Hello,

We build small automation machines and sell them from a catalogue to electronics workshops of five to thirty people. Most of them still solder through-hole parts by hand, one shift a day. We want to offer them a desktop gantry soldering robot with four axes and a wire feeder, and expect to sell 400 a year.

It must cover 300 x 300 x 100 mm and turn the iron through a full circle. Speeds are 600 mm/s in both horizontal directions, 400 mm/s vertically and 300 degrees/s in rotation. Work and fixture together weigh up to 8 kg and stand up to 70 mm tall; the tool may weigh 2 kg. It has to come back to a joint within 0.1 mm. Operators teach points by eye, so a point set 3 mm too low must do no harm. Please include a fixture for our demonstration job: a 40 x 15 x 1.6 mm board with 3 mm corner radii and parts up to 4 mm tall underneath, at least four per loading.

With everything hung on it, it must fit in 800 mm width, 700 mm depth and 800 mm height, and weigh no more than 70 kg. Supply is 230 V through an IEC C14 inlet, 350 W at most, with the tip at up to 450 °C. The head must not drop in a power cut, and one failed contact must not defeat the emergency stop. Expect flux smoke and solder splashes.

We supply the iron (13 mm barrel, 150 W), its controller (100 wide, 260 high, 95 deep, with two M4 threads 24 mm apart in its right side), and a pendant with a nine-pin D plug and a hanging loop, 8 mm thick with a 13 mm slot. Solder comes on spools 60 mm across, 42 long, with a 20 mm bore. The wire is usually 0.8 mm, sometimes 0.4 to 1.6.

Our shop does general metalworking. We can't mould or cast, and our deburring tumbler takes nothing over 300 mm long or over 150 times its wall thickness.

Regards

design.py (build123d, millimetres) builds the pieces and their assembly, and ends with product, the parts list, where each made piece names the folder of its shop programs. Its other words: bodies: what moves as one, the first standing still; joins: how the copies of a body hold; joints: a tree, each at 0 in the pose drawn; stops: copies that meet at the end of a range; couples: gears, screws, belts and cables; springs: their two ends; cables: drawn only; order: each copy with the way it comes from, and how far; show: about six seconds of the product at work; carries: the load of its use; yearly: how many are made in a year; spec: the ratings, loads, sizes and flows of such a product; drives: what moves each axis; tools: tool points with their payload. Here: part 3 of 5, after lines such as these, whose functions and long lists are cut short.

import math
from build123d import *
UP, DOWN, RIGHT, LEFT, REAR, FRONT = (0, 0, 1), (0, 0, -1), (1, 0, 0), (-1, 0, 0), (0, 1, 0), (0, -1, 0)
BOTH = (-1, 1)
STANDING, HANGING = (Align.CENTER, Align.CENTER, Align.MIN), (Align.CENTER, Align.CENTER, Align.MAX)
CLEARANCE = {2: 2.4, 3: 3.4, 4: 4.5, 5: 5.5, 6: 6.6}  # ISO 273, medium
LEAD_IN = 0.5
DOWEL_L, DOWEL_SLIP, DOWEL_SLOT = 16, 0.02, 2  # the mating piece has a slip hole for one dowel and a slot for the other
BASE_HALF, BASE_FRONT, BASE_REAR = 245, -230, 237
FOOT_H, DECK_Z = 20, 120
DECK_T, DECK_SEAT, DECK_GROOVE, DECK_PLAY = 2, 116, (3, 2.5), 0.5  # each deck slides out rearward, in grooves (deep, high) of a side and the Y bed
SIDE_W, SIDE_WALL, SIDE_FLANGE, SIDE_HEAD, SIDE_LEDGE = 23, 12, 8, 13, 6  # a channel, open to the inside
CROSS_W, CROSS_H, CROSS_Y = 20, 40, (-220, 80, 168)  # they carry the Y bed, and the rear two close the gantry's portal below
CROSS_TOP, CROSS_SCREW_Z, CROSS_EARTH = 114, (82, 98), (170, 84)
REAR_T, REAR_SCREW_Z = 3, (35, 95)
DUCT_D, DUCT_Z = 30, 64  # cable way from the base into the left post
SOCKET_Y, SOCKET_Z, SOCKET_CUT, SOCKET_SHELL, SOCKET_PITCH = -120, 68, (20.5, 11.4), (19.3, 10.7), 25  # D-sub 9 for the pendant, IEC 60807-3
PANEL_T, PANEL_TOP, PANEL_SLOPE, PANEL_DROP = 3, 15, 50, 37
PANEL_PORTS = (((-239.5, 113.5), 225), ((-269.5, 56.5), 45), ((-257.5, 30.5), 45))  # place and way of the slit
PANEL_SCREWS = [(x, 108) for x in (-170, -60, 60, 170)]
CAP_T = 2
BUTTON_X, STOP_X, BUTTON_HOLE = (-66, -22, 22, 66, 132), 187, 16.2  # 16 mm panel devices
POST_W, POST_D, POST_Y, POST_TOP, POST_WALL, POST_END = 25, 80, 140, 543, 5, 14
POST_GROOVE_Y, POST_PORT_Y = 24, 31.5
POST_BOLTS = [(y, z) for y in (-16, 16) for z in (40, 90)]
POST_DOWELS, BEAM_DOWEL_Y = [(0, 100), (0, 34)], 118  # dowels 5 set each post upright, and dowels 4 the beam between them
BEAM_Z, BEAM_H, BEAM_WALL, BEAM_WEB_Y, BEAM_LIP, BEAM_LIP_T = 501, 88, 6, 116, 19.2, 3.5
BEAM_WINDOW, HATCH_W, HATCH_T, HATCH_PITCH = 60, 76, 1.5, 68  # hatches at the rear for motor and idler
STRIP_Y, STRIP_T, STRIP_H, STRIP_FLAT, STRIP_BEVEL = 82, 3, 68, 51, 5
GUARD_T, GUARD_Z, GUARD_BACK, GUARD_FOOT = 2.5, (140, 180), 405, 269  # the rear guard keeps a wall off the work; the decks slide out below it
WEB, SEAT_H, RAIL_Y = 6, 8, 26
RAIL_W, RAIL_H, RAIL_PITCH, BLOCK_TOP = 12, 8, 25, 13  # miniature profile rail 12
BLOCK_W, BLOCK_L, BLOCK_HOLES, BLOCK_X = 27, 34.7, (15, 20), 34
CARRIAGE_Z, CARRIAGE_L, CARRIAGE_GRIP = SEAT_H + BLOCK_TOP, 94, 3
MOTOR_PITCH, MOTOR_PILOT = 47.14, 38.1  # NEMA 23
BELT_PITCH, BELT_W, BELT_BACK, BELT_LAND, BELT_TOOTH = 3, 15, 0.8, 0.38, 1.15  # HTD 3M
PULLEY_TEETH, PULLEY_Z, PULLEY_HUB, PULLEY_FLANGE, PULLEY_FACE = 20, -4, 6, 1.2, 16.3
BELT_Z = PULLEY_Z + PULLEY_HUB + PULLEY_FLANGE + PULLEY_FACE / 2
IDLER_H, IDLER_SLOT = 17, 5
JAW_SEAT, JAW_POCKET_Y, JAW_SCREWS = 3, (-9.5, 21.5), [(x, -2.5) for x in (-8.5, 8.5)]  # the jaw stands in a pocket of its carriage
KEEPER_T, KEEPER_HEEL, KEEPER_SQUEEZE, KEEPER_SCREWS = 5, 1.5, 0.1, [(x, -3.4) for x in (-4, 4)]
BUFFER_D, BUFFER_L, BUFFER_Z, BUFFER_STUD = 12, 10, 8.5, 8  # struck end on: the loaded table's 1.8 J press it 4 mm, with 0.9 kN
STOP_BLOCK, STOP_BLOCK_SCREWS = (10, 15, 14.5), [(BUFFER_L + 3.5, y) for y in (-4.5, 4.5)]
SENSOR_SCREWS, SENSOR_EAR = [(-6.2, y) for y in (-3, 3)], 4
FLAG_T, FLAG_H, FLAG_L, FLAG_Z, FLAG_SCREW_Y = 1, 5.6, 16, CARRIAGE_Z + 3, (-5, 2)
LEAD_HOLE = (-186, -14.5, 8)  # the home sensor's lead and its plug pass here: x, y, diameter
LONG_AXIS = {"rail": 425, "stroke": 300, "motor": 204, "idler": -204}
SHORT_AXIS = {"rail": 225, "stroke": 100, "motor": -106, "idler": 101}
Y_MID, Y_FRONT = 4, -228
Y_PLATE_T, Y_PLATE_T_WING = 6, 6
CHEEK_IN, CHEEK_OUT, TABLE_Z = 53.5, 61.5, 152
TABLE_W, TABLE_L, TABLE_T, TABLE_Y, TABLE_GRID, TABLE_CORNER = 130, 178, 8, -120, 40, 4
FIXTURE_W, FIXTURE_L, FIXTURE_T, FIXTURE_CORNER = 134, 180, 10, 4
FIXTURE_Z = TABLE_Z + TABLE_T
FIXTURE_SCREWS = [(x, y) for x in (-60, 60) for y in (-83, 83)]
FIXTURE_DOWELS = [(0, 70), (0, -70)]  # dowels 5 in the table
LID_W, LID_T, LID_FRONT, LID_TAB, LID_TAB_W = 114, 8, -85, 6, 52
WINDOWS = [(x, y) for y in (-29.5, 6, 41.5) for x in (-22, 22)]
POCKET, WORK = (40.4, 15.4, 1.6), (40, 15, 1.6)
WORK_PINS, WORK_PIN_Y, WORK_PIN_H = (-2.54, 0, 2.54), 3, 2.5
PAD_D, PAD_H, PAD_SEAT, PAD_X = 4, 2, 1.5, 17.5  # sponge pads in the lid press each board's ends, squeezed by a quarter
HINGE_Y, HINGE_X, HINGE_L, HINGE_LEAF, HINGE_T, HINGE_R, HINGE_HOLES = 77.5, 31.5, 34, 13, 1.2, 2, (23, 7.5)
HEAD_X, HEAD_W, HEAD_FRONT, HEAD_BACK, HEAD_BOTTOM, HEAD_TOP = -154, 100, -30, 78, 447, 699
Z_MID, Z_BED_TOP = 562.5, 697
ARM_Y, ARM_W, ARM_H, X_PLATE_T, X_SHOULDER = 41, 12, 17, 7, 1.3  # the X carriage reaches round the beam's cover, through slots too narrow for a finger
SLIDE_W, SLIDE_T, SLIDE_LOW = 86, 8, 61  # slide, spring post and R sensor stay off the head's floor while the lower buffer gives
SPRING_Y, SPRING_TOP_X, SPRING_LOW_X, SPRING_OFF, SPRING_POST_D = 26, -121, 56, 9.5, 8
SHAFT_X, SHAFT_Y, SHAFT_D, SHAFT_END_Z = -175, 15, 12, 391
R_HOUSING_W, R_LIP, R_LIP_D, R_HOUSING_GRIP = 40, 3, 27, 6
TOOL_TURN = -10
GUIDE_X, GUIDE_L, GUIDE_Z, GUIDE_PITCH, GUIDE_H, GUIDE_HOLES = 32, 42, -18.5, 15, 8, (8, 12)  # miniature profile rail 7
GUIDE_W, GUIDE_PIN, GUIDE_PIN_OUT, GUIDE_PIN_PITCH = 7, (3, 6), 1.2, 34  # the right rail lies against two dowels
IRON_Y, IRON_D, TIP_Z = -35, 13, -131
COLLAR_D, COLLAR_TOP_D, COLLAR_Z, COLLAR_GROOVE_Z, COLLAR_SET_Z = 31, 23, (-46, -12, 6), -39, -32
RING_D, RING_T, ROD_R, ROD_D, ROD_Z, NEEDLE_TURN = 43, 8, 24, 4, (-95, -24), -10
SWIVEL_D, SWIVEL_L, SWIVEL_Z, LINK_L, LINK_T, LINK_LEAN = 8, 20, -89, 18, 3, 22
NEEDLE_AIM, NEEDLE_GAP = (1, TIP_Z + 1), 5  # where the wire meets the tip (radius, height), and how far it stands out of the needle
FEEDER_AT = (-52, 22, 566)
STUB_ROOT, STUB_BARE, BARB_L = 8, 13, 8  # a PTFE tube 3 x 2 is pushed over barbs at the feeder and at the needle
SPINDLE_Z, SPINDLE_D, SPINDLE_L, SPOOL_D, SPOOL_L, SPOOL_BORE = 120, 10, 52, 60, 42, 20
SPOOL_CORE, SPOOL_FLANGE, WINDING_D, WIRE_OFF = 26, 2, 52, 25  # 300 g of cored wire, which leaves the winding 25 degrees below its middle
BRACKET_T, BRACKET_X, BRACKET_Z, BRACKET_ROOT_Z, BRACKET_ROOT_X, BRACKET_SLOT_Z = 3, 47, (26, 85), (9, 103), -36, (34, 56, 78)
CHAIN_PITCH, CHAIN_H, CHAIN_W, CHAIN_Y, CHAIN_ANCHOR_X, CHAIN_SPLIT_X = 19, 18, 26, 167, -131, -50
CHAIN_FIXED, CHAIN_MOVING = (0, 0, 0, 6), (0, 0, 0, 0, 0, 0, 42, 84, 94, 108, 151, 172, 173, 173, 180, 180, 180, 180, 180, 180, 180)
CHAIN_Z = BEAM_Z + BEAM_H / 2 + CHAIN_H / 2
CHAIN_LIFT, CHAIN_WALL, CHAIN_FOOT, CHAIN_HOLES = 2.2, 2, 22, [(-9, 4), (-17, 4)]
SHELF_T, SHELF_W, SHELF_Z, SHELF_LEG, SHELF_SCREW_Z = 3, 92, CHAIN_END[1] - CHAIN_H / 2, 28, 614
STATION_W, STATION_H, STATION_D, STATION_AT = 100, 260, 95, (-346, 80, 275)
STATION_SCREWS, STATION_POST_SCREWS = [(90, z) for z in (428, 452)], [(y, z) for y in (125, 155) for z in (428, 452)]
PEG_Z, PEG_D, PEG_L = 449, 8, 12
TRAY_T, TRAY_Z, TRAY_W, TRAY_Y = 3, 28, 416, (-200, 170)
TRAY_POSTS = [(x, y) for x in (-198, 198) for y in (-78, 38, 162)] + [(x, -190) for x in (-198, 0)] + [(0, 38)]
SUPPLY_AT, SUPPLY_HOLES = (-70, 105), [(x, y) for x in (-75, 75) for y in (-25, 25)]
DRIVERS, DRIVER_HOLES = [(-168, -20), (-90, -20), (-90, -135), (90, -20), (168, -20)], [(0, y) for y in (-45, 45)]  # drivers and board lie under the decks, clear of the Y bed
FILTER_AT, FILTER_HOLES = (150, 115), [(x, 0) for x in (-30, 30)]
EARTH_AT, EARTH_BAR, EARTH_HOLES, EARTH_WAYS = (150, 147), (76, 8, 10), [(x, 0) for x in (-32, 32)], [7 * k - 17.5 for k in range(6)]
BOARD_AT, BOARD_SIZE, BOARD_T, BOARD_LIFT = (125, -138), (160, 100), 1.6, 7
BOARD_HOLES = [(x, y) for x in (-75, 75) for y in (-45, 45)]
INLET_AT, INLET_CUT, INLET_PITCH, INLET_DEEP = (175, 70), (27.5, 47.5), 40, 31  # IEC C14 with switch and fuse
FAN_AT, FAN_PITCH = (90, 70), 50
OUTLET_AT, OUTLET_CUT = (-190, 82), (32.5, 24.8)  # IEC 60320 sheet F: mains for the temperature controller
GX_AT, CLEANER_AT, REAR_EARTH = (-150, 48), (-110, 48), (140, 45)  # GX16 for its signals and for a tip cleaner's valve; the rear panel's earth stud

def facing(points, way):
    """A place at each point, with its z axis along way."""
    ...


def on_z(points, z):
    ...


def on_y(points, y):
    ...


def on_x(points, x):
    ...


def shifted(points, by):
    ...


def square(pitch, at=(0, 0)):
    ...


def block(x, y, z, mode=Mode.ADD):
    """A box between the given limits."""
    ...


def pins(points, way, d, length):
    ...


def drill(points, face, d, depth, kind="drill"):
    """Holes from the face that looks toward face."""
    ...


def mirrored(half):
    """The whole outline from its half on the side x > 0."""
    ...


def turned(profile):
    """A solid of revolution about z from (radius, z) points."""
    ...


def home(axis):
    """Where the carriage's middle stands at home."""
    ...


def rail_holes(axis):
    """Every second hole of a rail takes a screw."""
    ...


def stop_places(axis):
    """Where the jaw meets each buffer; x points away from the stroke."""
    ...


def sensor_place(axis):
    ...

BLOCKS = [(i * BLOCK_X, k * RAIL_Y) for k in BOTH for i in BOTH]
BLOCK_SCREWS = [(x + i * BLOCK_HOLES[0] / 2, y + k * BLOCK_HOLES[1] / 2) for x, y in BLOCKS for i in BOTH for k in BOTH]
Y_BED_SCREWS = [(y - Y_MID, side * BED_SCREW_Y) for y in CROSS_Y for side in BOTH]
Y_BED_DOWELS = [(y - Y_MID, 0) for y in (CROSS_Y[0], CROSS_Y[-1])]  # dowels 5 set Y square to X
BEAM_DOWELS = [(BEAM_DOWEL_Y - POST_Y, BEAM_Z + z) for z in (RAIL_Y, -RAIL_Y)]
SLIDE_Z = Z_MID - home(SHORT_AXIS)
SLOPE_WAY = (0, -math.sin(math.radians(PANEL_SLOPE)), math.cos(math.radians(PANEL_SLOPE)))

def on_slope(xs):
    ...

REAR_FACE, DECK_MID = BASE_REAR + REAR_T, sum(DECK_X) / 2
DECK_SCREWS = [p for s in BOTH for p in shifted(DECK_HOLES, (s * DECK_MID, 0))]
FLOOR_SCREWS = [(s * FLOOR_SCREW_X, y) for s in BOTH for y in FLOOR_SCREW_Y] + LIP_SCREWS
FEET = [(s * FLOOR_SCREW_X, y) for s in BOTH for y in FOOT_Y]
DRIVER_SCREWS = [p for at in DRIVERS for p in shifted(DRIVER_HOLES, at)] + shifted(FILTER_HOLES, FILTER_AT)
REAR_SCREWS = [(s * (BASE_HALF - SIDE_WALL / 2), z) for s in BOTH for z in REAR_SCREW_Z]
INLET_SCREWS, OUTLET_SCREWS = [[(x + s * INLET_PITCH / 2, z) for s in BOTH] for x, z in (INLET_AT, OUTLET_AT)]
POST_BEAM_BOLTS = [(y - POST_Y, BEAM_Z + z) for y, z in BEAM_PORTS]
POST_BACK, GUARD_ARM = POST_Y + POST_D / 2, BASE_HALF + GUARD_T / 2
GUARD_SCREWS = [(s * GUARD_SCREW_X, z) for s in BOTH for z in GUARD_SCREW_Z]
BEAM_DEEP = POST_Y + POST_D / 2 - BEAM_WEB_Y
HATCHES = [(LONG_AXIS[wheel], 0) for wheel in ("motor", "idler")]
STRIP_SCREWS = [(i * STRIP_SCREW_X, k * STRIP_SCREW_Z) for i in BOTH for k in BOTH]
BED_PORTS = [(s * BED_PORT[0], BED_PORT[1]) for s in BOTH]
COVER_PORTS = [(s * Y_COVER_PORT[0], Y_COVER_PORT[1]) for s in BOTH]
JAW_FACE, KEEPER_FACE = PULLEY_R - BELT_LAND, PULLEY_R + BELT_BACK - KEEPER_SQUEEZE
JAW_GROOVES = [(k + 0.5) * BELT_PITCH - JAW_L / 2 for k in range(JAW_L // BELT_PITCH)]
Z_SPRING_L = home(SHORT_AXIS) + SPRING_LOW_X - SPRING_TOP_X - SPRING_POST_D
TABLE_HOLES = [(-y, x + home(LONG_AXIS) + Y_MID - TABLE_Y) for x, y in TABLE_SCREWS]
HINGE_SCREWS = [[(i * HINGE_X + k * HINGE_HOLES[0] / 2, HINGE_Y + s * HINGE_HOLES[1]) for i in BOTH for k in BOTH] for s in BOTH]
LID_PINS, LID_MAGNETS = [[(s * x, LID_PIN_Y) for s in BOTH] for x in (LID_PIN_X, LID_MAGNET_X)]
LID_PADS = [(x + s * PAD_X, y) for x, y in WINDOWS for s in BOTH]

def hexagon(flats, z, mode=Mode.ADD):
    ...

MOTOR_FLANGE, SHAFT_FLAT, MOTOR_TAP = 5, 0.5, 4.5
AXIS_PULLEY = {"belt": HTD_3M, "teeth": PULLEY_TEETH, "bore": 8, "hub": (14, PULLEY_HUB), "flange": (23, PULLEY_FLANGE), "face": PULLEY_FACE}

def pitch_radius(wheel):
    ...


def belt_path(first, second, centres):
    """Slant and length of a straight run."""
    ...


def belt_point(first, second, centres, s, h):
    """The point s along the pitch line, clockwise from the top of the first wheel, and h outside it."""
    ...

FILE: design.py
def timing_belt(first, second, centres, teeth, start):
    """An endless belt whose first tooth lies at s = start."""
    kind, (slant, _) = first["belt"], belt_path(first, second, centres)
    half = [(u, -kind["land"] - deep) for u, deep in kind["tooth"]]
    tooth = [(-u, h) for u, h in half[::-1]] + half
    r1, r2 = (pitch_radius(wheel) + kind["back"] for wheel in (first, second))
    a, b = (r1 * math.sin(slant), r1 * math.cos(slant)), (centres + r2 * math.sin(slant), r2 * math.cos(slant))
    with BuildLine() as back:
        Line(a, b)
        ThreePointArc(b, (centres + r2, 0), (b[0], -b[1]))
        Line((b[0], -b[1]), (a[0], -a[1]))
        ThreePointArc((a[0], -a[1]), (-r1, 0), a)
    inside = Wire.make_polygon([belt_point(first, second, centres, start + k * kind["pitch"] + u, h) for k in range(teeth) for u, h in tooth])
    return extrude(Face(back.wire(), [inside]), amount=kind["width"], dir=UP, clean=False)


def wheel_turns(first, second, centres, start):
    """How far each wheel is turned for a groove to meet a tooth."""
    slant, run = belt_path(first, second, centres)
    return [90 - math.degrees(slant + s / pitch_radius(wheel)) for wheel, s in ((first, start), (second, start - run))]


def belt_span(axis):
    """Left wheel's place, centre distance, teeth, and the first tooth: in step with the jaw at home."""
    left, centres = min(axis["motor"], axis["idler"]), abs(axis["motor"] - axis["idler"])
    return left, centres, 2 * centres // BELT_PITCH + PULLEY_TEETH, (home(axis) + JAW_GROOVES[0] - left) % BELT_PITCH + BELT_PITCH


def axis_belt(axis):
    return timing_belt(AXIS_PULLEY, AXIS_PULLEY, *belt_span(axis)[1:])


MINI_12 = {"rail": (RAIL_W, RAIL_H), "pitch": RAIL_PITCH, "hole": (3.5, 6, 4.5), "block": (BLOCK_W, BLOCK_L, BLOCK_TOP), "steel": 21.7, "gap": 3, "holes": BLOCK_HOLES, "thread": (3, 3.5)}
MINI_7 = {"rail": (GUIDE_W, 4.8), "pitch": GUIDE_PITCH, "hole": (2.4, 4.2, 2.3), "block": (17, 22.5, GUIDE_H), "steel": 13.5, "gap": 1.5, "holes": GUIDE_HOLES, "thread": (2, 2.5)}


def rail_section(guide, play=0):
    w, h = guide["rail"][0] / 2 + play, guide["rail"][1]
    return mirrored([(w, -play), (w, 0.55 * h), (w - 0.12 * h, 0.68 * h), (w, 0.81 * h), (w, h + play)])


def rail(guide, length):
    count, (hole, head, sink), top = round(length / guide["pitch"]), guide["hole"], guide["rail"][1]
    holes = [((k - (count - 1) / 2) * guide["pitch"], 0, top) for k in range(count)]
    with BuildPart() as piece:
        with BuildSketch(Plane.YZ):
            add(rail_section(guide))
        extrude(amount=length / 2, both=True)
        drill(holes, UP, hole, top)
        drill(holes, UP, head, sink)
    return piece.part


def block_holes(guide):
    return [(i * guide["holes"][0] / 2, k * guide["holes"][1] / 2, guide["block"][2]) for i in BOTH for k in BOTH]


def rail_block(guide):
    w, length, top = guide["block"]
    with BuildPart() as piece:
        block((-guide["steel"] / 2, guide["steel"] / 2), (-w / 2, w / 2), (guide["gap"], top))
        block((-length / 2, length / 2), (0.3 - w / 2, w / 2 - 0.3), (guide["gap"], top - 0.4))
        with BuildSketch(Plane.YZ):
            add(rail_section(guide, 0.03))
        extrude(amount=length, both=True, mode=Mode.SUBTRACT)
        drill(block_holes(guide), UP, *guide["thread"])
    return piece.part


def home_sensor():
    with BuildPart() as piece:
        block((-3, 3), (-6, 6), (0, 17))
        block((-9, 0), (-6, 6), (0, SENSOR_EAR))
        block((-3, 3), (-2.5, 2.5), (8, 17), Mode.SUBTRACT)
        drill(on_z(SENSOR_SCREWS, SENSOR_EAR), UP, CLEARANCE[2], SENSOR_EAR)
    return piece.part


def chain_pins(start, headings):
    places = [start]
    for a in headings:
        places.append((places[-1][0] + CHAIN_PITCH * math.cos(math.radians(a)), places[-1][1] + CHAIN_PITCH * math.sin(math.radians(a))))
    return places


FIXED_PINS = chain_pins((CHAIN_ANCHOR_X, CHAIN_Z), CHAIN_FIXED)
MOVING_PINS = chain_pins((CHAIN_SPLIT_X, CHAIN_Z + CHAIN_LIFT), CHAIN_MOVING)


def cable_chain(places, headings, end, cut):
    half, t, r = CHAIN_W / 2, CHAIN_WALL, CHAIN_H / 2
    links = [Location(((a[0] + b[0]) / 2, (a[1] + b[1]) / 2), turn) for a, b, turn in zip(places, places[1:], headings)]
    with BuildSketch() as cheek:
        with Locations(*links):
            SlotCenterToCenter(CHAIN_PITCH, CHAIN_H - 0.4)
        with Locations((end[0] - CHAIN_FOOT / 2, end[1])):
            Rectangle(CHAIN_FOOT, CHAIN_H)
        with Locations(*places):
            Circle(2.5, mode=Mode.SUBTRACT)
    with BuildSketch() as bars:
        with Locations(*[link * Pos(0, s * (r - 0.2 - t / 2)) for link in links for s in BOTH]):
            Rectangle(7, t)
        with Locations((end[0] - CHAIN_FOOT / 2, end[1] - r + t / 2)):
            Rectangle(CHAIN_FOOT, t)
    with BuildPart() as piece:
        for y in (-half, half - t):
            extrude(Plane.XZ.offset(y) * cheek.sketch, amount=t, dir=FRONT)
        extrude(Plane.XZ.offset(t - half) * bars.sketch, amount=CHAIN_W - 2 * t, dir=FRONT)
        drill(on_z(shifted(CHAIN_HOLES, (end[0], 0)), end[1] - r + t), UP, CLEARANCE[3], t)
        block(cut, (-CHAIN_W, CHAIN_W), (CHAIN_Z - CHAIN_H, CHAIN_Z + CHAIN_H), Mode.SUBTRACT)
    return piece.part


def hinge_leaf(side):
    """The pin lies along x; the fixed leaf (side 1) has the outer knuckles and the pin."""
    half, third = HINGE_L / 2, HINGE_L / 6
    knuckles = [(-half, -third - 0.1), (third + 0.1, half)] if side > 0 else [(-third, third)]
    with BuildPart() as piece:
        block((-half, half), (side * (HINGE_R + 0.3), side * HINGE_LEAF), (0, HINGE_T))
        fillet(piece.edges().filter_by(Axis.Z).filter_by(lambda e: abs(e.center().Y) > HINGE_LEAF - 1), 2.5)
        for a, b in knuckles:
            block((a, b), (side * 0.5, side * (HINGE_R + 0.3)), (0, HINGE_T))
            pins([(a, 0, HINGE_R)], RIGHT, 2 * HINGE_R - 0.2, b - a)
        if side > 0:
            pins([(-half, 0, HINGE_R)], RIGHT, 1.8, HINGE_L)
        else:
            drill([(half, 0, HINGE_R)], RIGHT, 1.86, HINGE_L)
        drill([(k * HINGE_HOLES[0] / 2, side * HINGE_HOLES[1], HINGE_T) for k in BOTH], UP, CLEARANCE[3], HINGE_T)
    return piece.part


# ---------------------------------------------------------------- bought electrics


def slab(w, d, z, corner=0, at=(0, 0), mode=Mode.ADD):
    """A rounded box about a point."""
    with BuildSketch(Plane.XY.offset(z[0])) as plan:
        with Locations(at):
            RectangleRounded(w, d, corner) if corner else Rectangle(w, d)
    extrude(plan.sketch, amount=z[1] - z[0], mode=mode)


SUPPLY, DRIVER, FILTER, EAR_T = (215, 115, 30), (60, 96, 28), (46, 40, 28), 2


def power_supply():
    w, d, h = SUPPLY
    with BuildPart() as piece:
        slab(w, d, (0, h))
        block((w / 2 - 16, w / 2), (2 - d / 2, d / 2 - 2), (16, h), Mode.SUBTRACT)  # the terminals' step
        with Locations((-10, 0, h)):
            with GridLocations(12, 36, 12, 3):
                Box(4, 28, 1, align=HANGING, mode=Mode.SUBTRACT)
        drill(on_z(SUPPLY_HOLES, 0), DOWN, 4, 4)
    return piece.part

def stepper_driver():
    w, d, h = DRIVER
    with BuildPart() as piece:
        slab(w, d + 2, (0, EAR_T), 2)
        slab(w - 10, d - 16, (EAR_T, h), 1, (-5, 0))
        drill(on_z(DRIVER_HOLES, EAR_T), UP, CLEARANCE[3], EAR_T)
    return piece.part


def driver_plugs():
    """Two keyed plugs: step signals, and supply with the motor's phases."""
    with BuildPart() as piece:
        for y in (-19, 19):
            slab(10, 32, (EAR_T, 16), at=(DRIVER[0] / 2 - 5, y))
    return piece.part


def mains_filter():
    with BuildPart() as piece:
        slab(*FILTER[:2], (0, FILTER[2]), 4)
        slab(70, 12, (0, EAR_T), 5)
        drill(on_z(FILTER_HOLES, EAR_T), UP, CLEARANCE[3], EAR_T)
    return piece.part


def earth_bar():
    """A way and a screw for each protective conductor."""
    length, w, h = EARTH_BAR
    with BuildPart() as piece:
        slab(length, w, (0, h))
        drill(on_z(EARTH_HOLES, h), UP, CLEARANCE[4], h)
        drill([(x, w / 2, h / 2) for x in EARTH_WAYS], REAR, 4, w)
        pins([(x, 0, h) for x in EARTH_WAYS], UP, 5.5, 3)
    return piece.part


CONNECTORS = {"Motor": (7, 8, 24), "Sensor": (6, 3.4, 15), "Brake": (7, 4.5, 18), "Iron": (10, 8, 24)}  # width, height and mated length; none fits another kind


def lead_socket(kind):
    """A rib in its mouth is the key."""
    w, h, length = CONNECTORS[kind]
    with BuildPart() as piece:
        slab(w, h, (-length / 2, length / 6), 0.5)
        slab(w - 1.2, h - 1.2, (-length / 6, length / 6), mode=Mode.SUBTRACT)
        slab(0.8, 0.6, (-length / 6, length / 6), at=(w / 5, h / 2 - 0.9))
    return piece.part


def lead_plug(kind):
    w, h, length = CONNECTORS[kind]
    with BuildPart() as piece:
        slab(w - 1.3, h - 1.3, (0.1 - length / 6, length / 6))
        slab(0.9, 0.8, (-length / 6, length / 6), at=(w / 5, h / 2 - 0.9), mode=Mode.SUBTRACT)
        slab(w, h, (length / 6, length / 2), 0.5)
    return piece.part


def mains_inlet():
    """z = 0 is the panel's outer face."""
    with BuildPart() as piece:
        slab(INLET_CUT[0] - 0.4, INLET_CUT[1] - 0.4, (-24, 0), 1.5)
        slab(31, 51.5, (0, 3), 2)
        slab(50, 12, (0, 3), 5)
        slab(19, 13, (3, 6), 1, (0, 16))  # rocker
        slab(24, 16.5, (-13, 3), 2.5, (0, -13), Mode.SUBTRACT)  # IEC 60320 C14
        for x, y in ((-7, -15), (7, -15), (0, -11)):
            slab(2, 4, (-13, -1), at=(x, y))
        for x, y in ((-7, -8), (7, -8), (0, -18)):  # tabs
            slab(0.8, 4.8, (-INLET_DEEP, -24), at=(x, y))
        drill([(s * INLET_PITCH / 2, 0, 3) for s in BOTH], UP, CLEARANCE[3], 3)
    return piece.part


SHROUD, SHROUD_INSIDE, SHROUD_L = (30, 22), (24, 16), 17


def mains_outlet():
    with BuildPart() as piece:
        slab(OUTLET_CUT[0] - 0.4, OUTLET_CUT[1] - 0.4, (-22, 0), 3)
        slab(35, 30, (0, 3), 3)
        slab(50, 12, (0, 3), 5)
        slab(*SHROUD, (3 - SHROUD_L, 3), 3, mode=Mode.SUBTRACT)
        slab(*SHROUD_INSIDE, (3 - SHROUD_L, 3), 2.5)
        drill([(s * INLET_PITCH / 2, 0, 3) for s in BOTH], UP, CLEARANCE[3], 3)
    return piece.part


def mains_plug():
    with BuildPart() as piece:
        slab(*SHROUD, (3 - SHROUD_L, 25), 3)
        slab(*SHROUD_INSIDE, (3 - SHROUD_L, 3), 2.5, mode=Mode.SUBTRACT)
        pins([(0, 0, 25)], UP, 11, 20)
    return piece.part


CLIP_T, CLIP_EYE = 1.6, (13, 4)


def lead_clip():
    with BuildPart() as piece:
        block((-6, 6), (-6, CLIP_EYE[0]), (0, CLIP_T))
        pins([(-6, *CLIP_EYE)], RIGHT, 7.8, 12)
        drill([(6, *CLIP_EYE)], RIGHT, 5, 12)
        drill([(0, 0, CLIP_T)], UP, CLEARANCE[4], CLIP_T)
    return piece.part


FAN_SIDE, FAN_T = 60, 25


def fan():
    with BuildPart() as piece:
        slab(FAN_SIDE, FAN_SIDE, (0, FAN_T), 4)
        drill([(0, 0, FAN_T)], UP, FAN_SIDE - 3, FAN_T)
        pins([(0, 0, 0)], UP, 26, FAN_T - 2)
        with PolarLocations(20, 4):
            Box(18, 2.5, 2.5, align=STANDING)
        with Locations((0, 0, 13)):
            with PolarLocations(19.5, 7):
                Box(15, 14, 1, rotation=(50, 0, 0))
        drill(on_z(square(FAN_PITCH), FAN_T), UP, CLEARANCE[4], FAN_T)
    return piece.part


# Panel devices: z = 0 is the panel's outer face, and their thread is M16 x 1
BUTTON = [(0, -30), (5, -30), (5, -24), (7, -24), (7, -15), (8, -15), (8, 0), (9.8, 0), (9.8, 0.8), (8.4, 2), (6.6, 2), (6.6, -1), (0, -1)]
BUTTON_CAP = [(0, -1), (6.4, -1), (6.4, 1.6), (5.2, 1.6), (5.2, 2.1), (0, 2.3)]
STOP_BODY = [(0, -28), (7.5, -28), (7.5, -15), (8, -15), (8, 0), (10, 0), (10, 5), (6, 5), (6, 14), (0, 14)]
STOP_HEAD = [(6, 10), (11, 10), (17.5, 16), (17.5, 21), (16, 24.5), (12, 26.5), (9, 27), (9, 26.5), (0, 26.5), (0, 14), (6, 14)]
GX_SOCKET = [(0, -13), (6, -13), (6, -9), (8, -9), (8, 0), (9.5, 0), (9.5, 2), (8, 2), (8, 9), (6.2, 9), (6.2, 1), (0, 1)]
GX_PLUG = [(0, 2), (6, 2), (6, 9), (8, 9), (8, 3), (9.3, 3), (9.3, 13), (7.5, 13), (7.5, 28), (5, 33), (5, 38), (0, 38)]
GX_CAP = [(0, 9), (8, 9), (8, 3), (9.3, 3), (9.3, 10), (8.3, 11), (0, 11)]
PANEL_NUT, SOCKET_FLANGE, JACK_H = (16, 18, 3), 1, 5
FOOT = [(0, -FOOT_H), (13, -FOOT_H), (15, 3 - FOOT_H), (15, 0), (4, 0), (4, 19), (3, 20), (0, 20)]
BUFFER = [(0, -BUFFER_STUD), (1.6, -BUFFER_STUD), (2, 0.4 - BUFFER_STUD), (2, 0), (BUFFER_D / 2, 0), (BUFFER_D / 2, BUFFER_L - 1), (BUFFER_D / 2 - 1, BUFFER_L), (0, BUFFER_L)]
IDLER_CORE = [(2.55, 0), (7, 0), (7, PULLEY_Z + PULLEY_HUB - 0.1), (5.5, PULLEY_Z + PULLEY_HUB - 0.1), (5.5, IDLER_H), (2.55, IDLER_H)]
BUSH = [(2.2, -WEB), (LEAD_HOLE[2] / 2, -WEB), (LEAD_HOLE[2] / 2, 0), (5, 0), (5, 0.8), (2.6, 0.8), (2.2, 0.3)]
DUCT_BUSH = [(13.5, -SIDE_WALL - POST_WALL), (DUCT_D / 2, -SIDE_WALL - POST_WALL), (DUCT_D / 2, 0), (17, 0), (17, 1.5), (14.5, 1.5), (13.5, 0.5)]
STUD = [(0, 0), (2.75, 0), (2.75, 1), (2, 1), (2, 15.6), (1.6, 16), (0, 16)]
FLANGE_NUT_H, TAG_T, TOOTHED_T = 4.6, 1, 0.5
JACK_HOLES = [(s * SOCKET_PITCH / 2, 0) for s in BOTH]


def pendant_socket():
    with BuildPart() as piece:
        slab(31, 12.5, (0, SOCKET_FLANGE), 1)
        slab(*SOCKET_SHELL, (-10, 0), 2.7)
        slab(16.4, 8, (SOCKET_FLANGE, SOCKET_FLANGE + 6), 2.5)
        drill(on_z(JACK_HOLES, SOCKET_FLANGE), UP, 3.1, SOCKET_FLANGE)
    return piece.part


def jack_post():
    with BuildPart() as piece:
        hexagon(4.7, (0, JACK_H))
        pins([(0, 0, 0)], DOWN, 3, 6)
        drill([(0, 0, JACK_H)], UP, 3, 4)
    return piece.part


PLUG_Z, PLUG_L = SOCKET_FLANGE + JACK_H, 43


def pendant_plug():
    with BuildPart() as piece:
        slab(33, 15, (PLUG_Z, PLUG_Z + 12), 3)
        slab(16, 15, (PLUG_Z + 12, PLUG_Z + 23), 4)
        for k in range(4):  # ribbed strain relief
            pins([(0, 0, PLUG_Z + 24 + 3.5 * k)], UP, 14 - k, 2.3)
        pins([(0, 0, PLUG_Z + 23)], UP, 8, PLUG_L - PLUG_Z - 23)
        slab(16.5, 8.1, (PLUG_Z, PLUG_Z + 1.5), 2.5, mode=Mode.SUBTRACT)
        pins(on_z(JACK_HOLES, PLUG_Z), DOWN, 3, 3.4)  # thumb screws
        pins(on_z(JACK_HOLES, PLUG_Z + 12), UP, 5.5, 8)
    return piece.part


# The pendant hangs face outward: y is up, z = 0 the post's face
PENDANT_Y, PENDANT_W, PENDANT_Z, LOOP_T, LOOP_SLOT = (-188, -12), (76, 96), (0, 14, 24), 8, 13


def pendant_plan():
    (low, high), (narrow, wide) = PENDANT_Y, PENDANT_W
    with BuildSketch() as plan:
        add(mirrored([(narrow / 2, low), (narrow / 2, low + 75), (wide / 2, low + 100), (wide / 2, high)]))
        fillet(plan.vertices(), 9)
    return plan.sketch


def pendant_back():
    back, middle, _ = PENDANT_Z
    with BuildPart() as piece:
        extrude(Plane.XY.offset(back) * pendant_plan(), amount=middle - back)
        slab(28, 34, (back, back + LOOP_T), 8, (0, -7))
        slab(LOOP_SLOT, LOOP_SLOT + 1, (back, back + LOOP_T), 6, (0, PEG_D / 2 - (LOOP_SLOT + 1) / 2), Mode.SUBTRACT)
        for d, length in ((12, 18), (9, 36)):  # strain relief
            pins([(0, PENDANT_Y[0], 9)], FRONT, d, length)
    return piece.part


def pendant_front():
    with BuildPart() as piece:
        extrude(Plane.XY.offset(PENDANT_Z[1]) * pendant_plan(), amount=PENDANT_Z[2] - PENDANT_Z[1])
        fillet(piece.edges().group_by(Axis.Z)[-1], 3)
        slab(72, 50, (PENDANT_Z[2] - 1, PENDANT_Z[2]), 2, (0, -48), Mode.SUBTRACT)  # screen
        with Locations((0, -134, PENDANT_Z[2])):
            with GridLocations(12.5, 12.5, 5, 7):
                Box(9, 9, 0.8, align=STANDING)
    return piece.part


# The temperature controller: x = 0 is its middle, y = 0 its front, z = 0 its underside
STATION_FACE, STATION_SCREEN, STATION_KEYS, STATION_ROCKER = (2.5, 1), (0, 200), [(x, 166) for x in (-17.5, 0, 17.5)], (26, 95)
STATION_HOLES = [(STATION_W / 2, y - STATION_AT[1], z - STATION_AT[2]) for y, z in STATION_SCREWS]


def station_case():
    rim, t = STATION_FACE
    with BuildPart() as piece:
        block((-STATION_W / 2, STATION_W / 2), (0, STATION_D), (0, STATION_H))
        fillet(piece.edges().filter_by(Axis.Y), 2)
        block((rim - STATION_W / 2, STATION_W / 2 - rim), (0, t), (rim, STATION_H - rim), Mode.SUBTRACT)
        drill(STATION_HOLES, RIGHT, 4, 8)
    return piece.part


def station_front():
    rim, t = STATION_FACE
    with BuildPart() as piece:
        block((rim - STATION_W / 2, STATION_W / 2 - rim), (0, t), (rim, STATION_H - rim))
        block((-23, 23), (0, t), (STATION_SCREEN[1] - 13.5, STATION_SCREEN[1] + 13.5), Mode.SUBTRACT)
        pins(on_y([(i * 42, z) for i in BOTH for z in (9, STATION_H - 9)], 0), FRONT, 5.5, 1.5)  # its screws
    return piece.part


def station_fitting(kind):
    with BuildPart() as piece:
        if kind == "screen":
            block((-23, 23), (0.3, STATION_FACE[1]), (STATION_SCREEN[1] - 13.5, STATION_SCREEN[1] + 13.5))
        elif kind == "keys":
            pins(on_y(STATION_KEYS, 0), FRONT, 10, 2)
        elif kind == "rocker":
            block((STATION_ROCKER[0] - 7.5, STATION_ROCKER[0] + 7.5), (-4, 0), (STATION_ROCKER[1] - 9.5, STATION_ROCKER[1] + 9.5))
        else:
            pins([(i * 42, y, 0) for i in BOTH for y in (9, STATION_D - 9)], DOWN, 13, 6)
    return piece.part


# The iron stands on its own axis, at the heights of the iron holder's frame
IRON_NUT_Z, SLEEVE_HEX_Z, IRON_HEX_Z, IRON_THREAD = (-92, -84), (-100, -93), (-67, -59), 11
IRON = [(0, -111), (2, -111), (2, IRON_NUT_Z[0]), (IRON_THREAD / 2, IRON_NUT_Z[0]), (IRON_THREAD / 2, IRON_NUT_Z[1]), (IRON_D / 2 - 0.02, IRON_NUT_Z[1]), (IRON_D / 2 - 0.02, COLLAR_Z[2]), (0, COLLAR_Z[2])]
IRON_RELIEF = [(0, COLLAR_Z[2]), (9, COLLAR_Z[2]), (9, 11), (7, 12), (6.5, 17), (4.5, 20), (0, 20)]
IRON_TIP = [(0, TIP_Z), (0.6, TIP_Z), (4.4, TIP_Z + 9), (4.4, -99), (5, -99), (5, IRON_NUT_Z[0]), (2.05, IRON_NUT_Z[0]), (2.05, -112), (0, -112)]


def iron():
    with BuildPart() as piece:
        add(turned(IRON))
        slab(IRON_D, IRON_D, IRON_HEX_Z, mode=Mode.SUBTRACT)
        hexagon(11, IRON_HEX_Z)
    return piece.part


def tip_nut():
    with BuildPart() as piece:
        hexagon(14, IRON_NUT_Z)
        drill([(0, 0, IRON_NUT_Z[1])], UP, IRON_THREAD, 8)
        hexagon(13, SLEEVE_HEX_Z)
        drill([(0, 0, SLEEVE_HEX_Z[1])], UP, IRON_THREAD, SLEEVE_HEX_Z[1] - SLEEVE_HEX_Z[0])
        add(turned([(4.45, -116), (5, -116), (5, -102), (6.2, -101), (6.2, IRON_NUT_Z[0]), (5.1, IRON_NUT_Z[0]), (5.1, -99), (4.45, -99)]))
    return piece.part


def barbs(tip):
    """Two barbs on a stub of 2.2, from its tip upward."""
    return [(1.05, tip), (1.3, tip + 3), (1.1, tip + 3), (1.3, tip + 6), (1.1, tip + 6), (1.1, tip + BARB_L)]


# The needle's swivel stands at the link's end, and the needle points from there at the tip
NEEDLE_AT = (ROD_R + LINK_L * math.sin(math.radians(LINK_LEAN)), SWIVEL_Z - LINK_L * math.cos(math.radians(LINK_LEAN)))
NEEDLE_REACH, NEEDLE_TAIL = math.dist(NEEDLE_AT, NEEDLE_AIM) - NEEDLE_GAP, 18
NEEDLE = [(0.5, 3 - NEEDLE_TAIL), (0.9, -NEEDLE_TAIL), *barbs(-NEEDLE_TAIL), (ROD_D / 2 - 0.02, BARB_L - NEEDLE_TAIL), (ROD_D / 2 - 0.02, 16), (0.75, 20), (0.75, NEEDLE_REACH), (0.5, NEEDLE_REACH)]
TUBE_STUB = [(0.85, -STUB_BARE - BARB_L), *barbs(-STUB_BARE - BARB_L), (1.1, 0), (1.48, 0), (1.48, STUB_ROOT - 0.5), (1.3, STUB_ROOT), (1.1, STUB_ROOT), (0.85, STUB_ROOT - 1)]  # its root is knurled
WINDING_Z = (SPOOL_FLANGE, SPOOL_L - SPOOL_FLANGE)
SPOOL = [(SPOOL_BORE / 2, 0), (SPOOL_D / 2, 0), (SPOOL_D / 2, WINDING_Z[0]), *[(SPOOL_CORE / 2, z) for z in WINDING_Z], (SPOOL_D / 2, WINDING_Z[1]),
         (SPOOL_D / 2, SPOOL_L), (SPOOL_D / 2 - 2, SPOOL_L), (SPOOL_D / 2 - 2, SPOOL_L - 0.8),
         *[p for r in (26, 13) for p in ((r, SPOOL_L - 0.8), (r - 0.5, SPOOL_L - 0.2), (r - 1.2, SPOOL_L - 0.2), (r - 1.7, SPOOL_L - 0.8))], (SPOOL_BORE / 2, SPOOL_L - 0.8)]
PINCH_BEARING, PIVOT_L = (5, 16, 5), 10  # 625


def work():
    """A board with a three-pin header under it, whose pins stand up to be soldered."""
    with BuildPart() as piece:
        slab(*WORK[:2], (0, WORK[2]), 3)
        slab(10, 4.5, (-4, 0), at=(0, WORK_PIN_Y))
        pins([(x, WORK_PIN_Y, WORK[2]) for x in WORK_PINS], UP, 0.8, WORK_PIN_H)
    return piece.part


def shoulder_screw():
    with BuildPart() as piece:
        add(turned([(0, -5.5), (1.5, -5.5), (1.5, 0), (1.98, 0), (1.98, PIVOT_L), (3.5, PIVOT_L), (3.5, PIVOT_L + 3), (0, PIVOT_L + 3)]))
        hexagon(2, (PIVOT_L + 1, PIVOT_L + 3), Mode.SUBTRACT)
    return piece.part


# ---------------------------------------------------------------- places and order of assembly

# The shaft nut, the shoulder screw, the inlet guide, every set screw and every screw on head and table are fitted with medium thread locker
PLACES, BODIES, JOINS = {}, {"frame": []}, []
SCREW_NAMES = {"ISO4762": "Cap screw", "ISO7380": "Button screw", "ISO7045": "Pan screw", "ISO10642": "Sunk screw", "ISO4026": "Set screw"}
CAP, BUTTON_HEAD, PAN, SUNK, SET = SCREW_NAMES
SCREWS = {}
HERE = Location()


def frame(origin, x, z):
    return Location(Plane(origin=origin, x_dir=x, z_dir=z))


def point(place, at=(0, 0, 0)):
    return [round(c, 2) for c in (place * Pos(*at)).position]


def heading(place, way=UP):
    return [round(c, 5) for c in (place * Pos(*way)).position - place.position]


def fit(piece, places, body="frame"):
    """Places copies of a piece on a body, and gives their names."""
    known, places = PLACES.setdefault(piece, []), places if isinstance(places, list) else [places]
    names = [f"{piece}-{len(known) + k + 1}" for k in range(len(places))]
    known += places
    BODIES.setdefault(body, []).extend(names)
    return names


def put(names, way=None, travel=80, **more):
    return {"put": names, **({"from": list(way), "travel": travel} if way else {}), **more}


def group(name, steps, way, travel):
    """Built aside, then put in as one."""
    return [{"group": name, "steps": steps}, put(["@" + name], way, travel)]


def along(piece, place, points, way, body="frame", travel=40):
    """Copies that stand at the points with their axis along way, and come in from that side."""
    return put(fit(piece, [place * p for p in facing(points, way)], body), heading(place, way), travel)


def screws(standard, m, length, place, points, way, body="frame", travel=None):
    name = f"{SCREW_NAMES[standard]} M{m}x{length}"
    SCREWS[name] = (standard, m, length)
    return along(name, place, points, way, body, travel or length + 12)


def earthing_screws(place, points, way):
    """A toothed washer under each head bites through the paint."""
    return [along("Toothed washer M4", place, points, way), screws(BUTTON_HEAD, 4, 8, place, shifted(points, [TOOTHED_T * c for c in way]), way)]


def joined(step, other, how):
    JOINS.extend([name, other, how] for name in step["put"])
    return step


def dowels(d, place, points, way, into, body="frame"):
    """Pressed into a piece; the points are their inner ends."""
    return joined(along(f"Dowel {d}x{DOWEL_L}", place, points, way, body), into, "press")


def motor_steps(name, place, body, rotor):
    brake = fit("Z motor brake", place, body) if name == "Z motor" else []
    return [put(fit(name, place, body) + fit(name + " stator", place, body) + fit(name + " rotor", place * rotor[1], rotor[0]) + brake)]


# Each motor, brake and sensor, and the iron, has a short lead with a keyed plug, whose socket is stuck to a wall: kind, wall, body, place, the way the wall faces, and the way toward the device
WEB_BACK, HOUSING_FRONT, HOUSING_LEFT, HEAD_SIDE = BEAM_WEB_Y + WEB, SHAFT_Y - R_HOUSING_W / 2, SHAFT_X - R_HOUSING_W / 2, HEAD_X + HEAD_W / 2
LEAD_JOINTS = {"X motor": ("Motor", "Beam-1", "frame", (-190, WEB_BACK, 518), REAR, RIGHT), "X sensor": ("Sensor", "Beam-1", "frame", (-208, WEB_BACK, 478), REAR, RIGHT),
               "Y motor": ("Motor", "Rear cross member-2", "frame", (-84, CROSS_Y[2] + CROSS_W / 2, 96), REAR, RIGHT),
               "Y sensor": ("Sensor", "Front cross member-1", "frame", (84, CROSS_Y[0] + CROSS_W / 2, 88), REAR, LEFT),
               "Z motor": ("Motor", "Chain shelf-1", "head", (-196, 122, SHELF_Z), UP, FRONT), "Z brake": ("Brake", "Chain shelf-1", "head", (-187, 134, SHELF_Z), UP, FRONT),
               "Z sensor": ("Sensor", "Z bed-1", "head", (-197, HEAD_BACK, 660), REAR, UP),
               "R motor": ("Motor", "R housing-1", "slide", (SHAFT_X, HOUSING_FRONT, 606), FRONT, UP), "R sensor": ("Sensor", "R housing-1", "slide", (HOUSING_LEFT, 12, 596), LEFT, UP),
               "feed motor": ("Motor", "Feeder bracket-1", "head", (HEAD_SIDE + BRACKET_T, 57, 612), RIGHT, DOWN),
               "wire sensor": ("Sensor", "Feeder bracket-1", "head", (HEAD_SIDE + BRACKET_T, 45, 626), RIGHT, DOWN), "iron": ("Iron", "Head cover-1", "head", (HEAD_SIDE, 112, 668), RIGHT, FRONT)}


def connector_place(name):
    kind, _, _, at, out, toward = LEAD_JOINTS[name]
    return frame(Vector(*at) + Vector(*out) * CONNECTORS[kind][1] / 2, Vector(*out).cross(Vector(*toward)), toward)


def connector(name, way=None):
    kind, wall, body, _, out, _ = LEAD_JOINTS[name]
    pair = fit(kind + " socket", connector_place(name), body) + fit(kind + " plug", connector_place(name), body)
    JOINS.append([pair[0], wall, "glue"])
    return put(pair, way or out)


def pulley_steps(name, wheel, place, body):
    """One set screw bears on the shaft's flat, the other beside it."""
    r, z = wheel["bore"] / 2 + 4, wheel["hub"][1] / 2
    return [put(fit(name, place, body), heading(place), 40), screws(SET, 3, 4, place, [(r - SHAFT_FLAT, 0, z)], RIGHT, body), screws(SET, 3, 4, place, [(0, r, z)], REAR, body)]


def sensor_steps(place, body):
    return [put(fit("Fork sensor", place, body), heading(place), 40), screws(CAP, 2, 8, place, on_z(SENSOR_SCREWS, SENSOR_EAR), UP, body)]


def lead_bush(place, at, way, body, wall):
    return joined(along("Lead bush", place, [at], way, body, 20), wall, "press")


def axis_steps(name, axis, bed, fixed, moving):
    """Rails, blocks, end stops, sensor, motor, idler, belt and belt clamp on a bed."""
    size, out, back = "Long" if axis is LONG_AXIS else "Short", heading(bed), heading(bed, DOWN)
    left, centres, _, start = belt_span(axis)
    turns = dict(zip((left, left + centres), wheel_turns(AXIS_PULLEY, AXIS_PULLEY, centres, start)))
    motor, idler, spin = bed * Pos(axis["motor"], 0, -WEB), bed * Pos(axis["idler"], 0), Rot(0, 0, turns[axis["motor"]])
    steps = [lead_bush(bed, (*LEAD_HOLE[:2], 0), UP, fixed, "Beam-1" if name == "X" else "Y bed-1")] if axis is LONG_AXIS else []
    steps += [put(fit(size + " rail", [bed * Pos(0, s * RAIL_Y, SEAT_H) for s in BOTH], fixed), out, 40), screws(CAP, 3, 10, bed, on_z(rail_holes(axis), SEAT_H + RAIL_H - MINI_12["hole"][2]), UP, fixed)]
    blocks = fit(size + " rail block", [bed * Pos(home(axis) + x, y, SEAT_H) for x, y in BLOCKS], moving)
    steps += [put(blocks[k::2], heading(bed, LEFT), 170) for k in (1, 0)]
    for stop in [bed * place for place in stop_places(axis)]:
        steps += [put(fit("Stop block", stop, fixed), out, 40), screws(CAP, 3, 20, stop, on_z(STOP_BLOCK_SCREWS, STOP_BLOCK[2]), UP, fixed), along("Buffer", stop, [(BUFFER_L, 0, BUFFER_Z)], LEFT, fixed, 20)]
    steps += sensor_steps(bed * Pos(*sensor_place(axis), SEAT_H), fixed)
    drive = motor_steps("Z motor" if name == "Z" else "Axis motor", motor, fixed, (name + " rotor", spin)) + pulley_steps("Axis pulley", AXIS_PULLEY, motor * Pos(0, 0, WEB + PULLEY_Z) * spin, name + " rotor")
    steps += group(name + " drive", drive, back, 100) + [screws(CAP, 4, 12, motor, on_z(square(MOTOR_PITCH), -MOTOR_FLANGE), DOWN, fixed)]
    steps += [put(fit("Idler core", idler, fixed) + fit("Idler", idler * Pos(0, 0, PULLEY_Z + PULLEY_HUB) * Rot(0, 0, turns[axis["idler"]]), name + " idler"), out, 40),
              screws(BUTTON_HEAD, 5, 30, idler, [(0, 0, IDLER_H)], UP, fixed)]
    steps.append(along("Flange nut M5", idler, [(0, 0, -WEB)], DOWN, fixed, 80))  # its teeth hold it, so the belt is tensioned from the front alone
    jaw = bed * Pos(home(axis), 0, CARRIAGE_Z + JAW_SEAT)
    return steps + [put(fit(size + " belt", bed * Pos(left, 0, BELT_Z - BELT_W / 2), fixed), in_place="wound"),
                    put(fit("Belt jaw", jaw, moving), path=[[-1.5 * c for c in heading(bed, REAR)], [40 * c for c in out]]),
                    put(fit("Belt keeper", jaw, moving), path=[[3 * c for c in heading(bed, REAR)], [40 * c for c in out]]), screws(CAP, 3, 16, jaw, on_y(KEEPER_SCREWS, KEEPER_FACE + KEEPER_T), REAR, moving)]


def carriage_steps(piece, t, place, body, *pressed):
    """The carriage gets its dowels, if it has any, and its flag, and then goes down over the belt clamp onto its blocks."""
    under, flag = place * Pos(0, 0, CARRIAGE_Z), place * Pos(-CARRIAGE_L / 2, 0, FLAG_Z)
    steps = [put(fit(piece, place, body)), *pressed, put(fit("Home flag", flag, body), heading(place, LEFT), 30), screws(CAP, 2, 6, flag, [(-FLAG_T, y, 0) for y in FLAG_SCREW_Y], LEFT, body)]
    return group(piece, steps, heading(place), 80) + [screws(CAP, 3, 6, under, on_z(BLOCK_SCREWS, CARRIAGE_GRIP), UP, body), screws(SUNK, 3, 12, under, on_z(JAW_SCREWS, t), UP, body)]


def panel_device(piece, place, t):
    """From outside through its hole, then its nut from behind."""
    return [put(sum((fit(name, place) for name in piece), []), heading(place), 50), along("Panel nut", place, [(0, 0, -t)], DOWN, travel=35)]


X_AXIS, Y_AXIS, Z_AXIS = frame((0, BEAM_WEB_Y, BEAM_Z), RIGHT, FRONT), frame((0, Y_MID, DECK_Z), REAR, UP), frame((HEAD_X, HEAD_BACK - WEB, Z_MID), DOWN, FRONT)
X_CARRIAGE, Y_CARRIAGE, Z_CARRIAGE = X_AXIS * Pos(home(LONG_AXIS), 0), Y_AXIS * Pos(home(LONG_AXIS), 0), Z_AXIS * Pos(home(SHORT_AXIS), 0)
HEAD, R_AXIS, FEEDER = Pos(HEAD_X, 0), Pos(SHAFT_X, SHAFT_Y, SLIDE_Z), Pos(*FEEDER_AT)
TOOL = Pos(SHAFT_X, SHAFT_Y, SHAFT_END_Z) * Rot(0, 0, TOOL_TURN)
IRON_AXIS = TOOL * Pos(0, IRON_Y)
NEEDLE_ARM = IRON_AXIS * Rot(0, 0, NEEDLE_TURN)
FIXTURE, TRAY = Pos(0, TABLE_Y, FIXTURE_Z), Pos(0, 0, TRAY_Z)
SOCKET, PENDANT = frame((BASE_HALF, SOCKET_Y, SOCKET_Z), REAR, RIGHT), frame((BASE_HALF + POST_W, POST_Y, PEG_Z), REAR, RIGHT)


def on_rear(at, y=REAR_FACE):
    return frame((at[0], y, at[1]), LEFT, REAR)


def base_steps():
    def cross_screws(s):
        return screws(SUNK, 6, 25, HERE, [(s * BASE_HALF, y, z) for y in CROSS_Y for z in CROSS_SCREW_Z], (s, 0, 0))

    steps = [put(fit("Left base side", Pos(-BASE_HALF, 0))), put(fit("Front cross member", Pos(0, CROSS_Y[0])) + fit("Rear cross member", [Pos(0, y) for y in CROSS_Y[1:]]), RIGHT), cross_screws(-1),
             put(fit("Right base side", Pos(BASE_HALF, 0)), RIGHT), cross_screws(1)]
    earth = on_y([CROSS_EARTH], CROSS_Y[1] + CROSS_W / 2)
    steps += [along("Toothed washer M4", HERE, earth, REAR), along("Earth tag", Pos(0, TOOTHED_T), earth, REAR), screws(PAN, 4, 8, Pos(0, TOOTHED_T + TAG_T), earth, REAR)]
    steps += [dowels(5, Y_AXIS, on_z([at], -DOWEL_L), UP, member) for at, member in zip(Y_BED_DOWELS, ("Front cross member-1", "Rear cross member-2"))]
    for s, name in zip(BOTH, ("Left base side-1", "Right base side-1")):
        steps.append(dowels(5, Pos(0, POST_Y), on_x(POST_DOWELS, s * (BASE_HALF + POST_WALL - LEAD_IN - DOWEL_L)), (s, 0, 0), name))
    panel = [put(fit("Front panel", HERE))]
    for at in on_slope(BUTTON_X):
        panel += panel_device(("Push button", "Push button cap"), frame(at, RIGHT, SLOPE_WAY), PANEL_T)
    panel += panel_device(("Stop button", "Stop button head"), frame(on_slope([STOP_X])[0], RIGHT, SLOPE_WAY), PANEL_T)
    for s in BOTH:
        panel += [put(fit("Panel cap", frame((BASE_HALF - CAP_T if s > 0 else -BASE_HALF, 0, 0), REAR, RIGHT)), (s, 0, 0)),
                  screws(BUTTON_HEAD, 4, 10, HERE, on_x([at for at, _ in PANEL_PORTS], s * BASE_HALF), (s, 0, 0))]
    steps += group("front panel", panel, FRONT, 80) + [screws(CAP, 4, 25, HERE, on_y(PANEL_SCREWS, CROSS_Y[0] + CROSS_W / 2), REAR)]
    return steps + [put(fit("Pendant socket", SOCKET), RIGHT, 30), along("Jack post", SOCKET, on_z(JACK_HOLES, SOCKET_FLANGE), UP, travel=20)]


def y_steps():
    unit = [put(fit("Y bed", Y_AXIS))] + axis_steps("Y", LONG_AXIS, Y_AXIS, "frame", "table") + carriage_steps("Y carriage", Y_PLATE_T, Y_CARRIAGE, "table")
    steps = group("Y unit", unit, UP, 120) + [screws(BUTTON_HEAD, 4, 16, Y_AXIS, on_z(Y_BED_SCREWS, 0), UP)]
    ends = [frame((0, Y_FRONT, DECK_Z), RIGHT, FRONT), frame((0, BASE_REAR, DECK_Z), LEFT, REAR)]
    for end in ends:
        steps += [put(fit("Y end plate", end), heading(end), 40), screws(PAN, 4, 10, end, on_z(BED_PORTS, CAP_T), UP)]
    steps += [put(fit("Y cover", Y_AXIS), UP)] + [screws(PAN, 3, 8, end, on_z(COVER_PORTS, CAP_T), UP) for end in ends]
    table = Pos(0, TABLE_Y, TABLE_Z)
    pinned = [put(fit("Table", table, "table")), dowels(5, table, on_z(FIXTURE_DOWELS, 0), UP, "Table-1", "table")]  # on the press, down to its anvil, so the rails' blocks take none of the force
    return steps + group("table", pinned, UP, 80) + [screws(SUNK, 4, 16, table, on_z(TABLE_HOLES, TABLE_T), UP, "table")]

def fixture_steps():
    top, hinges = FIXTURE * Pos(0, 0, FIXTURE_T), [FIXTURE * Pos(s * HINGE_X, HINGE_Y, FIXTURE_T + LID_T) for s in BOTH]
    pinned = [put(fit("Fixture base", FIXTURE, "table")), dowels(3, FIXTURE, on_z(LID_PINS, 0), UP, "Fixture base-1", "table")]
    steps = group("fixture base", pinned, UP, 80) + [screws(CAP, 4, 12, FIXTURE, on_z(FIXTURE_SCREWS, FIXTURE_T - 5), UP, "table")]
    steps += [joined(along("Magnet", top, on_z(LID_MAGNETS, -3), UP, "table"), "Fixture base-1", "glue"), put(fit("Hinge bar", top, "table"), UP)]
    steps.append(joined(put(fit("Work", [top * Pos(*at, -POCKET[2]) for at in WINDOWS[:-1]], "table"), UP), "Fixture base-1", "rests"))
    lid = [put(fit("Fixture lid", top, "lid")), joined(along("Magnet", top, on_z(LID_MAGNETS, 0), UP, "lid"), "Fixture lid-1", "glue"),
           joined(along("Lid pad", top, on_z(LID_PADS, PAD_SEAT), DOWN, "lid"), "Fixture lid-1", "glue")]
    lid += [put(fit("Hinge leaf", hinge, "table") + fit("Hinge flap", hinge, "lid"), UP, 30) for hinge in hinges]
    lid.append(screws(CAP, 3, 8, top, on_z(HINGE_SCREWS[0], LID_T + HINGE_T), UP, "lid"))
    return steps + group("lid", lid, UP, 60) + [screws(CAP, 3, 16, top, on_z(HINGE_SCREWS[1], LID_T + HINGE_T), UP, "table")]


def electric_steps():
    top = TRAY * Pos(0, 0, TRAY_T)
    tray = [put(fit("Tray", TRAY)), joined(put(fit("Standoff M3", [TRAY * Pos(*at) for at in shifted(BOARD_HOLES, BOARD_AT)]), DOWN, 30), "Tray-1", "press"),
            put(fit("Power supply", top * Pos(*SUPPLY_AT)), UP), screws(BUTTON_HEAD, 4, 6, TRAY, on_z(shifted(SUPPLY_HOLES, SUPPLY_AT), 0), DOWN)]
    tray += [put(fit("Stepper driver", top * Pos(*at)) + fit("Driver plugs", top * Pos(*at)), UP) for at in DRIVERS]
    tray += [put(fit("Mains filter", top * Pos(*FILTER_AT)), UP), screws(PAN, 3, 5, top, on_z(DRIVER_SCREWS, EAR_T), UP),
             put(fit("Earth bar", top * Pos(*EARTH_AT)), UP), screws(BUTTON_HEAD, 4, 20, TRAY, on_z(shifted(EARTH_HOLES, EARTH_AT), 0), DOWN),
             along("Flange nut M4", top, on_z(shifted(EARTH_HOLES, EARTH_AT), EARTH_BAR[2]), UP),
             put(fit("Motion board", top * Pos(*BOARD_AT, BOARD_LIFT)), UP), screws(PAN, 3, 6, top, on_z(shifted(BOARD_HOLES, BOARD_AT), BOARD_LIFT + BOARD_T), UP)]
    floor = [put(fit("Floor", Pos(0, 0, FOOT_H))), joined(put(fit("Standoff M4", [Pos(*at, FOOT_H) for at in TRAY_POSTS]), DOWN, 30), "Floor-1", "press")]
    floor += group("tray", tray, UP, 60) + [screws(PAN, 4, 8, top, on_z(TRAY_POSTS, 0), UP)]
    steps = [joined(put(fit("Duct bush", facing([(SIDE_WALL - BASE_HALF, POST_Y, DUCT_Z)], RIGHT)), path=[[35, 0, 0], [0, 0, -120]]), "Left base side-1", "press")]
    steps += group("floor", floor, DOWN, 100) + [screws(BUTTON_HEAD, 4, 8, HERE, on_z(FLOOR_SCREWS, FOOT_H), DOWN), put(fit("Foot", [Pos(*at, FOOT_H) for at in FEET]), DOWN, 40)]
    blower = on_rear(FAN_AT, BASE_REAR - FAN_T)
    rear = [put(fit("Rear panel", Pos(0, BASE_REAR))), put(fit("Mains inlet", on_rear(INLET_AT)), REAR, 50), screws(PAN, 3, 6, HERE, on_y(INLET_SCREWS, REAR_FACE + 3), REAR),
            put(fit("Mains outlet", on_rear(OUTLET_AT)), REAR, 50), screws(PAN, 3, 6, HERE, on_y(OUTLET_SCREWS, REAR_FACE + 3), REAR),
            put(fit("Fan", blower), FRONT), screws(BUTTON_HEAD, 4, 35, HERE, on_y(square(FAN_PITCH, FAN_AT), REAR_FACE), REAR), along("Flange nut M4", blower, on_z(square(FAN_PITCH), 0), DOWN),
            *panel_device(("Station socket",), on_rear(GX_AT), REAR_T), *panel_device(("Cleaner socket",), on_rear(CLEANER_AT), REAR_T), put(fit("Socket cap", on_rear(CLEANER_AT)), REAR, 30)]
    earth, seat = frame((REAR_EARTH[0], BASE_REAR, REAR_EARTH[1]), RIGHT, FRONT), 1 + FLANGE_NUT_H  # the tag lies between two nuts on a welded stud, so no paint is in its way
    rear[1:1] = [joined(put(fit("Earth stud", earth), FRONT, 30), "Rear panel-1", "weld"), put(fit("Flange nut M4", earth * Pos(0, 0, seat) * Rot(180, 0, 0)), FRONT, 30),
                 along("Earth tag", earth, [(0, 0, seat)], UP), along("Flange nut M4", earth, [(0, 0, seat + TAG_T)], UP)]
    return steps + group("rear panel", rear, REAR, 60) + [screws(BUTTON_HEAD, 4, 10, HERE, on_y(REAR_SCREWS, REAR_FACE), REAR), connector("Y motor", UP), connector("Y sensor", UP)]


def deck_steps():
    """The base stays open from above until every lead is plugged in."""
    return [put(fit("Deck", [Pos(s * DECK_MID, 0) for s in BOTH]), REAR, 480), *earthing_screws(HERE, on_y(DECK_SCREWS, REAR_FACE + DECK_T), REAR)]


def gantry_steps():
    def post_bolts(s, m, length, bolts):
        return screws(CAP, m, length, Pos(0, POST_Y), on_x(bolts, s * (BASE_HALF + POST_WALL)), (s, 0, 0))

    steps, hatches = [], [X_AXIS * Pos(*at, -BEAM_DEEP - HATCH_T) for at in HATCHES]
    for s, name in zip(BOTH, ("Left post", "Right post")):
        steps += [put(fit(name, Pos(s * (BASE_HALF + POST_W / 2), POST_Y)), (s, 0, 0)), post_bolts(s, 6, 16, POST_BOLTS)]
    unit = [put(fit("Beam", X_AXIS))] + axis_steps("X", LONG_AXIS, X_AXIS, "frame", "head") + carriage_steps("X carriage", X_PLATE_T, X_CARRIAGE, "head")
    unit += [connector("X motor"), connector("X sensor")]
    unit += [put(fit("Motor hatch", hatches), REAR, 30)] + [screws(BUTTON_HEAD, 3, 5, hatch, on_z(square(HATCH_PITCH), 0), DOWN) for hatch in hatches]
    steps += group("X unit", unit, UP, 120) + [dowels(4, Pos(0, POST_Y), on_x(BEAM_DOWELS, s * (BASE_HALF + POST_WALL - DOWEL_L)), (s, 0, 0), "Beam-1") for s in BOTH]
    steps += [post_bolts(s, 5, 16, POST_BEAM_BOLTS) for s in BOTH]
    steps += [put(fit("Rear guard", HERE), REAR), *earthing_screws(HERE, on_y(GUARD_SCREWS, POST_BACK + GUARD_T), REAR)]
    caps, strip = [Pos(s * (BASE_HALF + POST_W / 2), POST_Y, POST_TOP) for s in BOTH], frame((0, STRIP_Y, BEAM_Z), RIGHT, FRONT)
    steps += [put(fit("Post cap", caps), UP)] + [screws(BUTTON_HEAD, 4, 10, cap, [(0, s * POST_PORT_Y, CAP_T) for s in BOTH], UP) for cap in caps]
    return steps + [put(fit("Cover spacer", [frame((s * BASE_HALF, POST_Y - POST_D / 2, BEAM_Z), (s, 0, 0), FRONT) for s in BOTH]), FRONT), put(fit("Beam cover", strip), FRONT),
                    screws(BUTTON_HEAD, 4, 25, strip, on_z(STRIP_SCREWS, 0), UP)]


Z_SPRING_ENDS = [point(Z_AXIS, (SPRING_TOP_X + SPRING_POST_D / 2 + x, SPRING_Y, CARRIAGE_Z + SLIDE_T + SPRING_OFF)) for x in (0, Z_SPRING_L)]
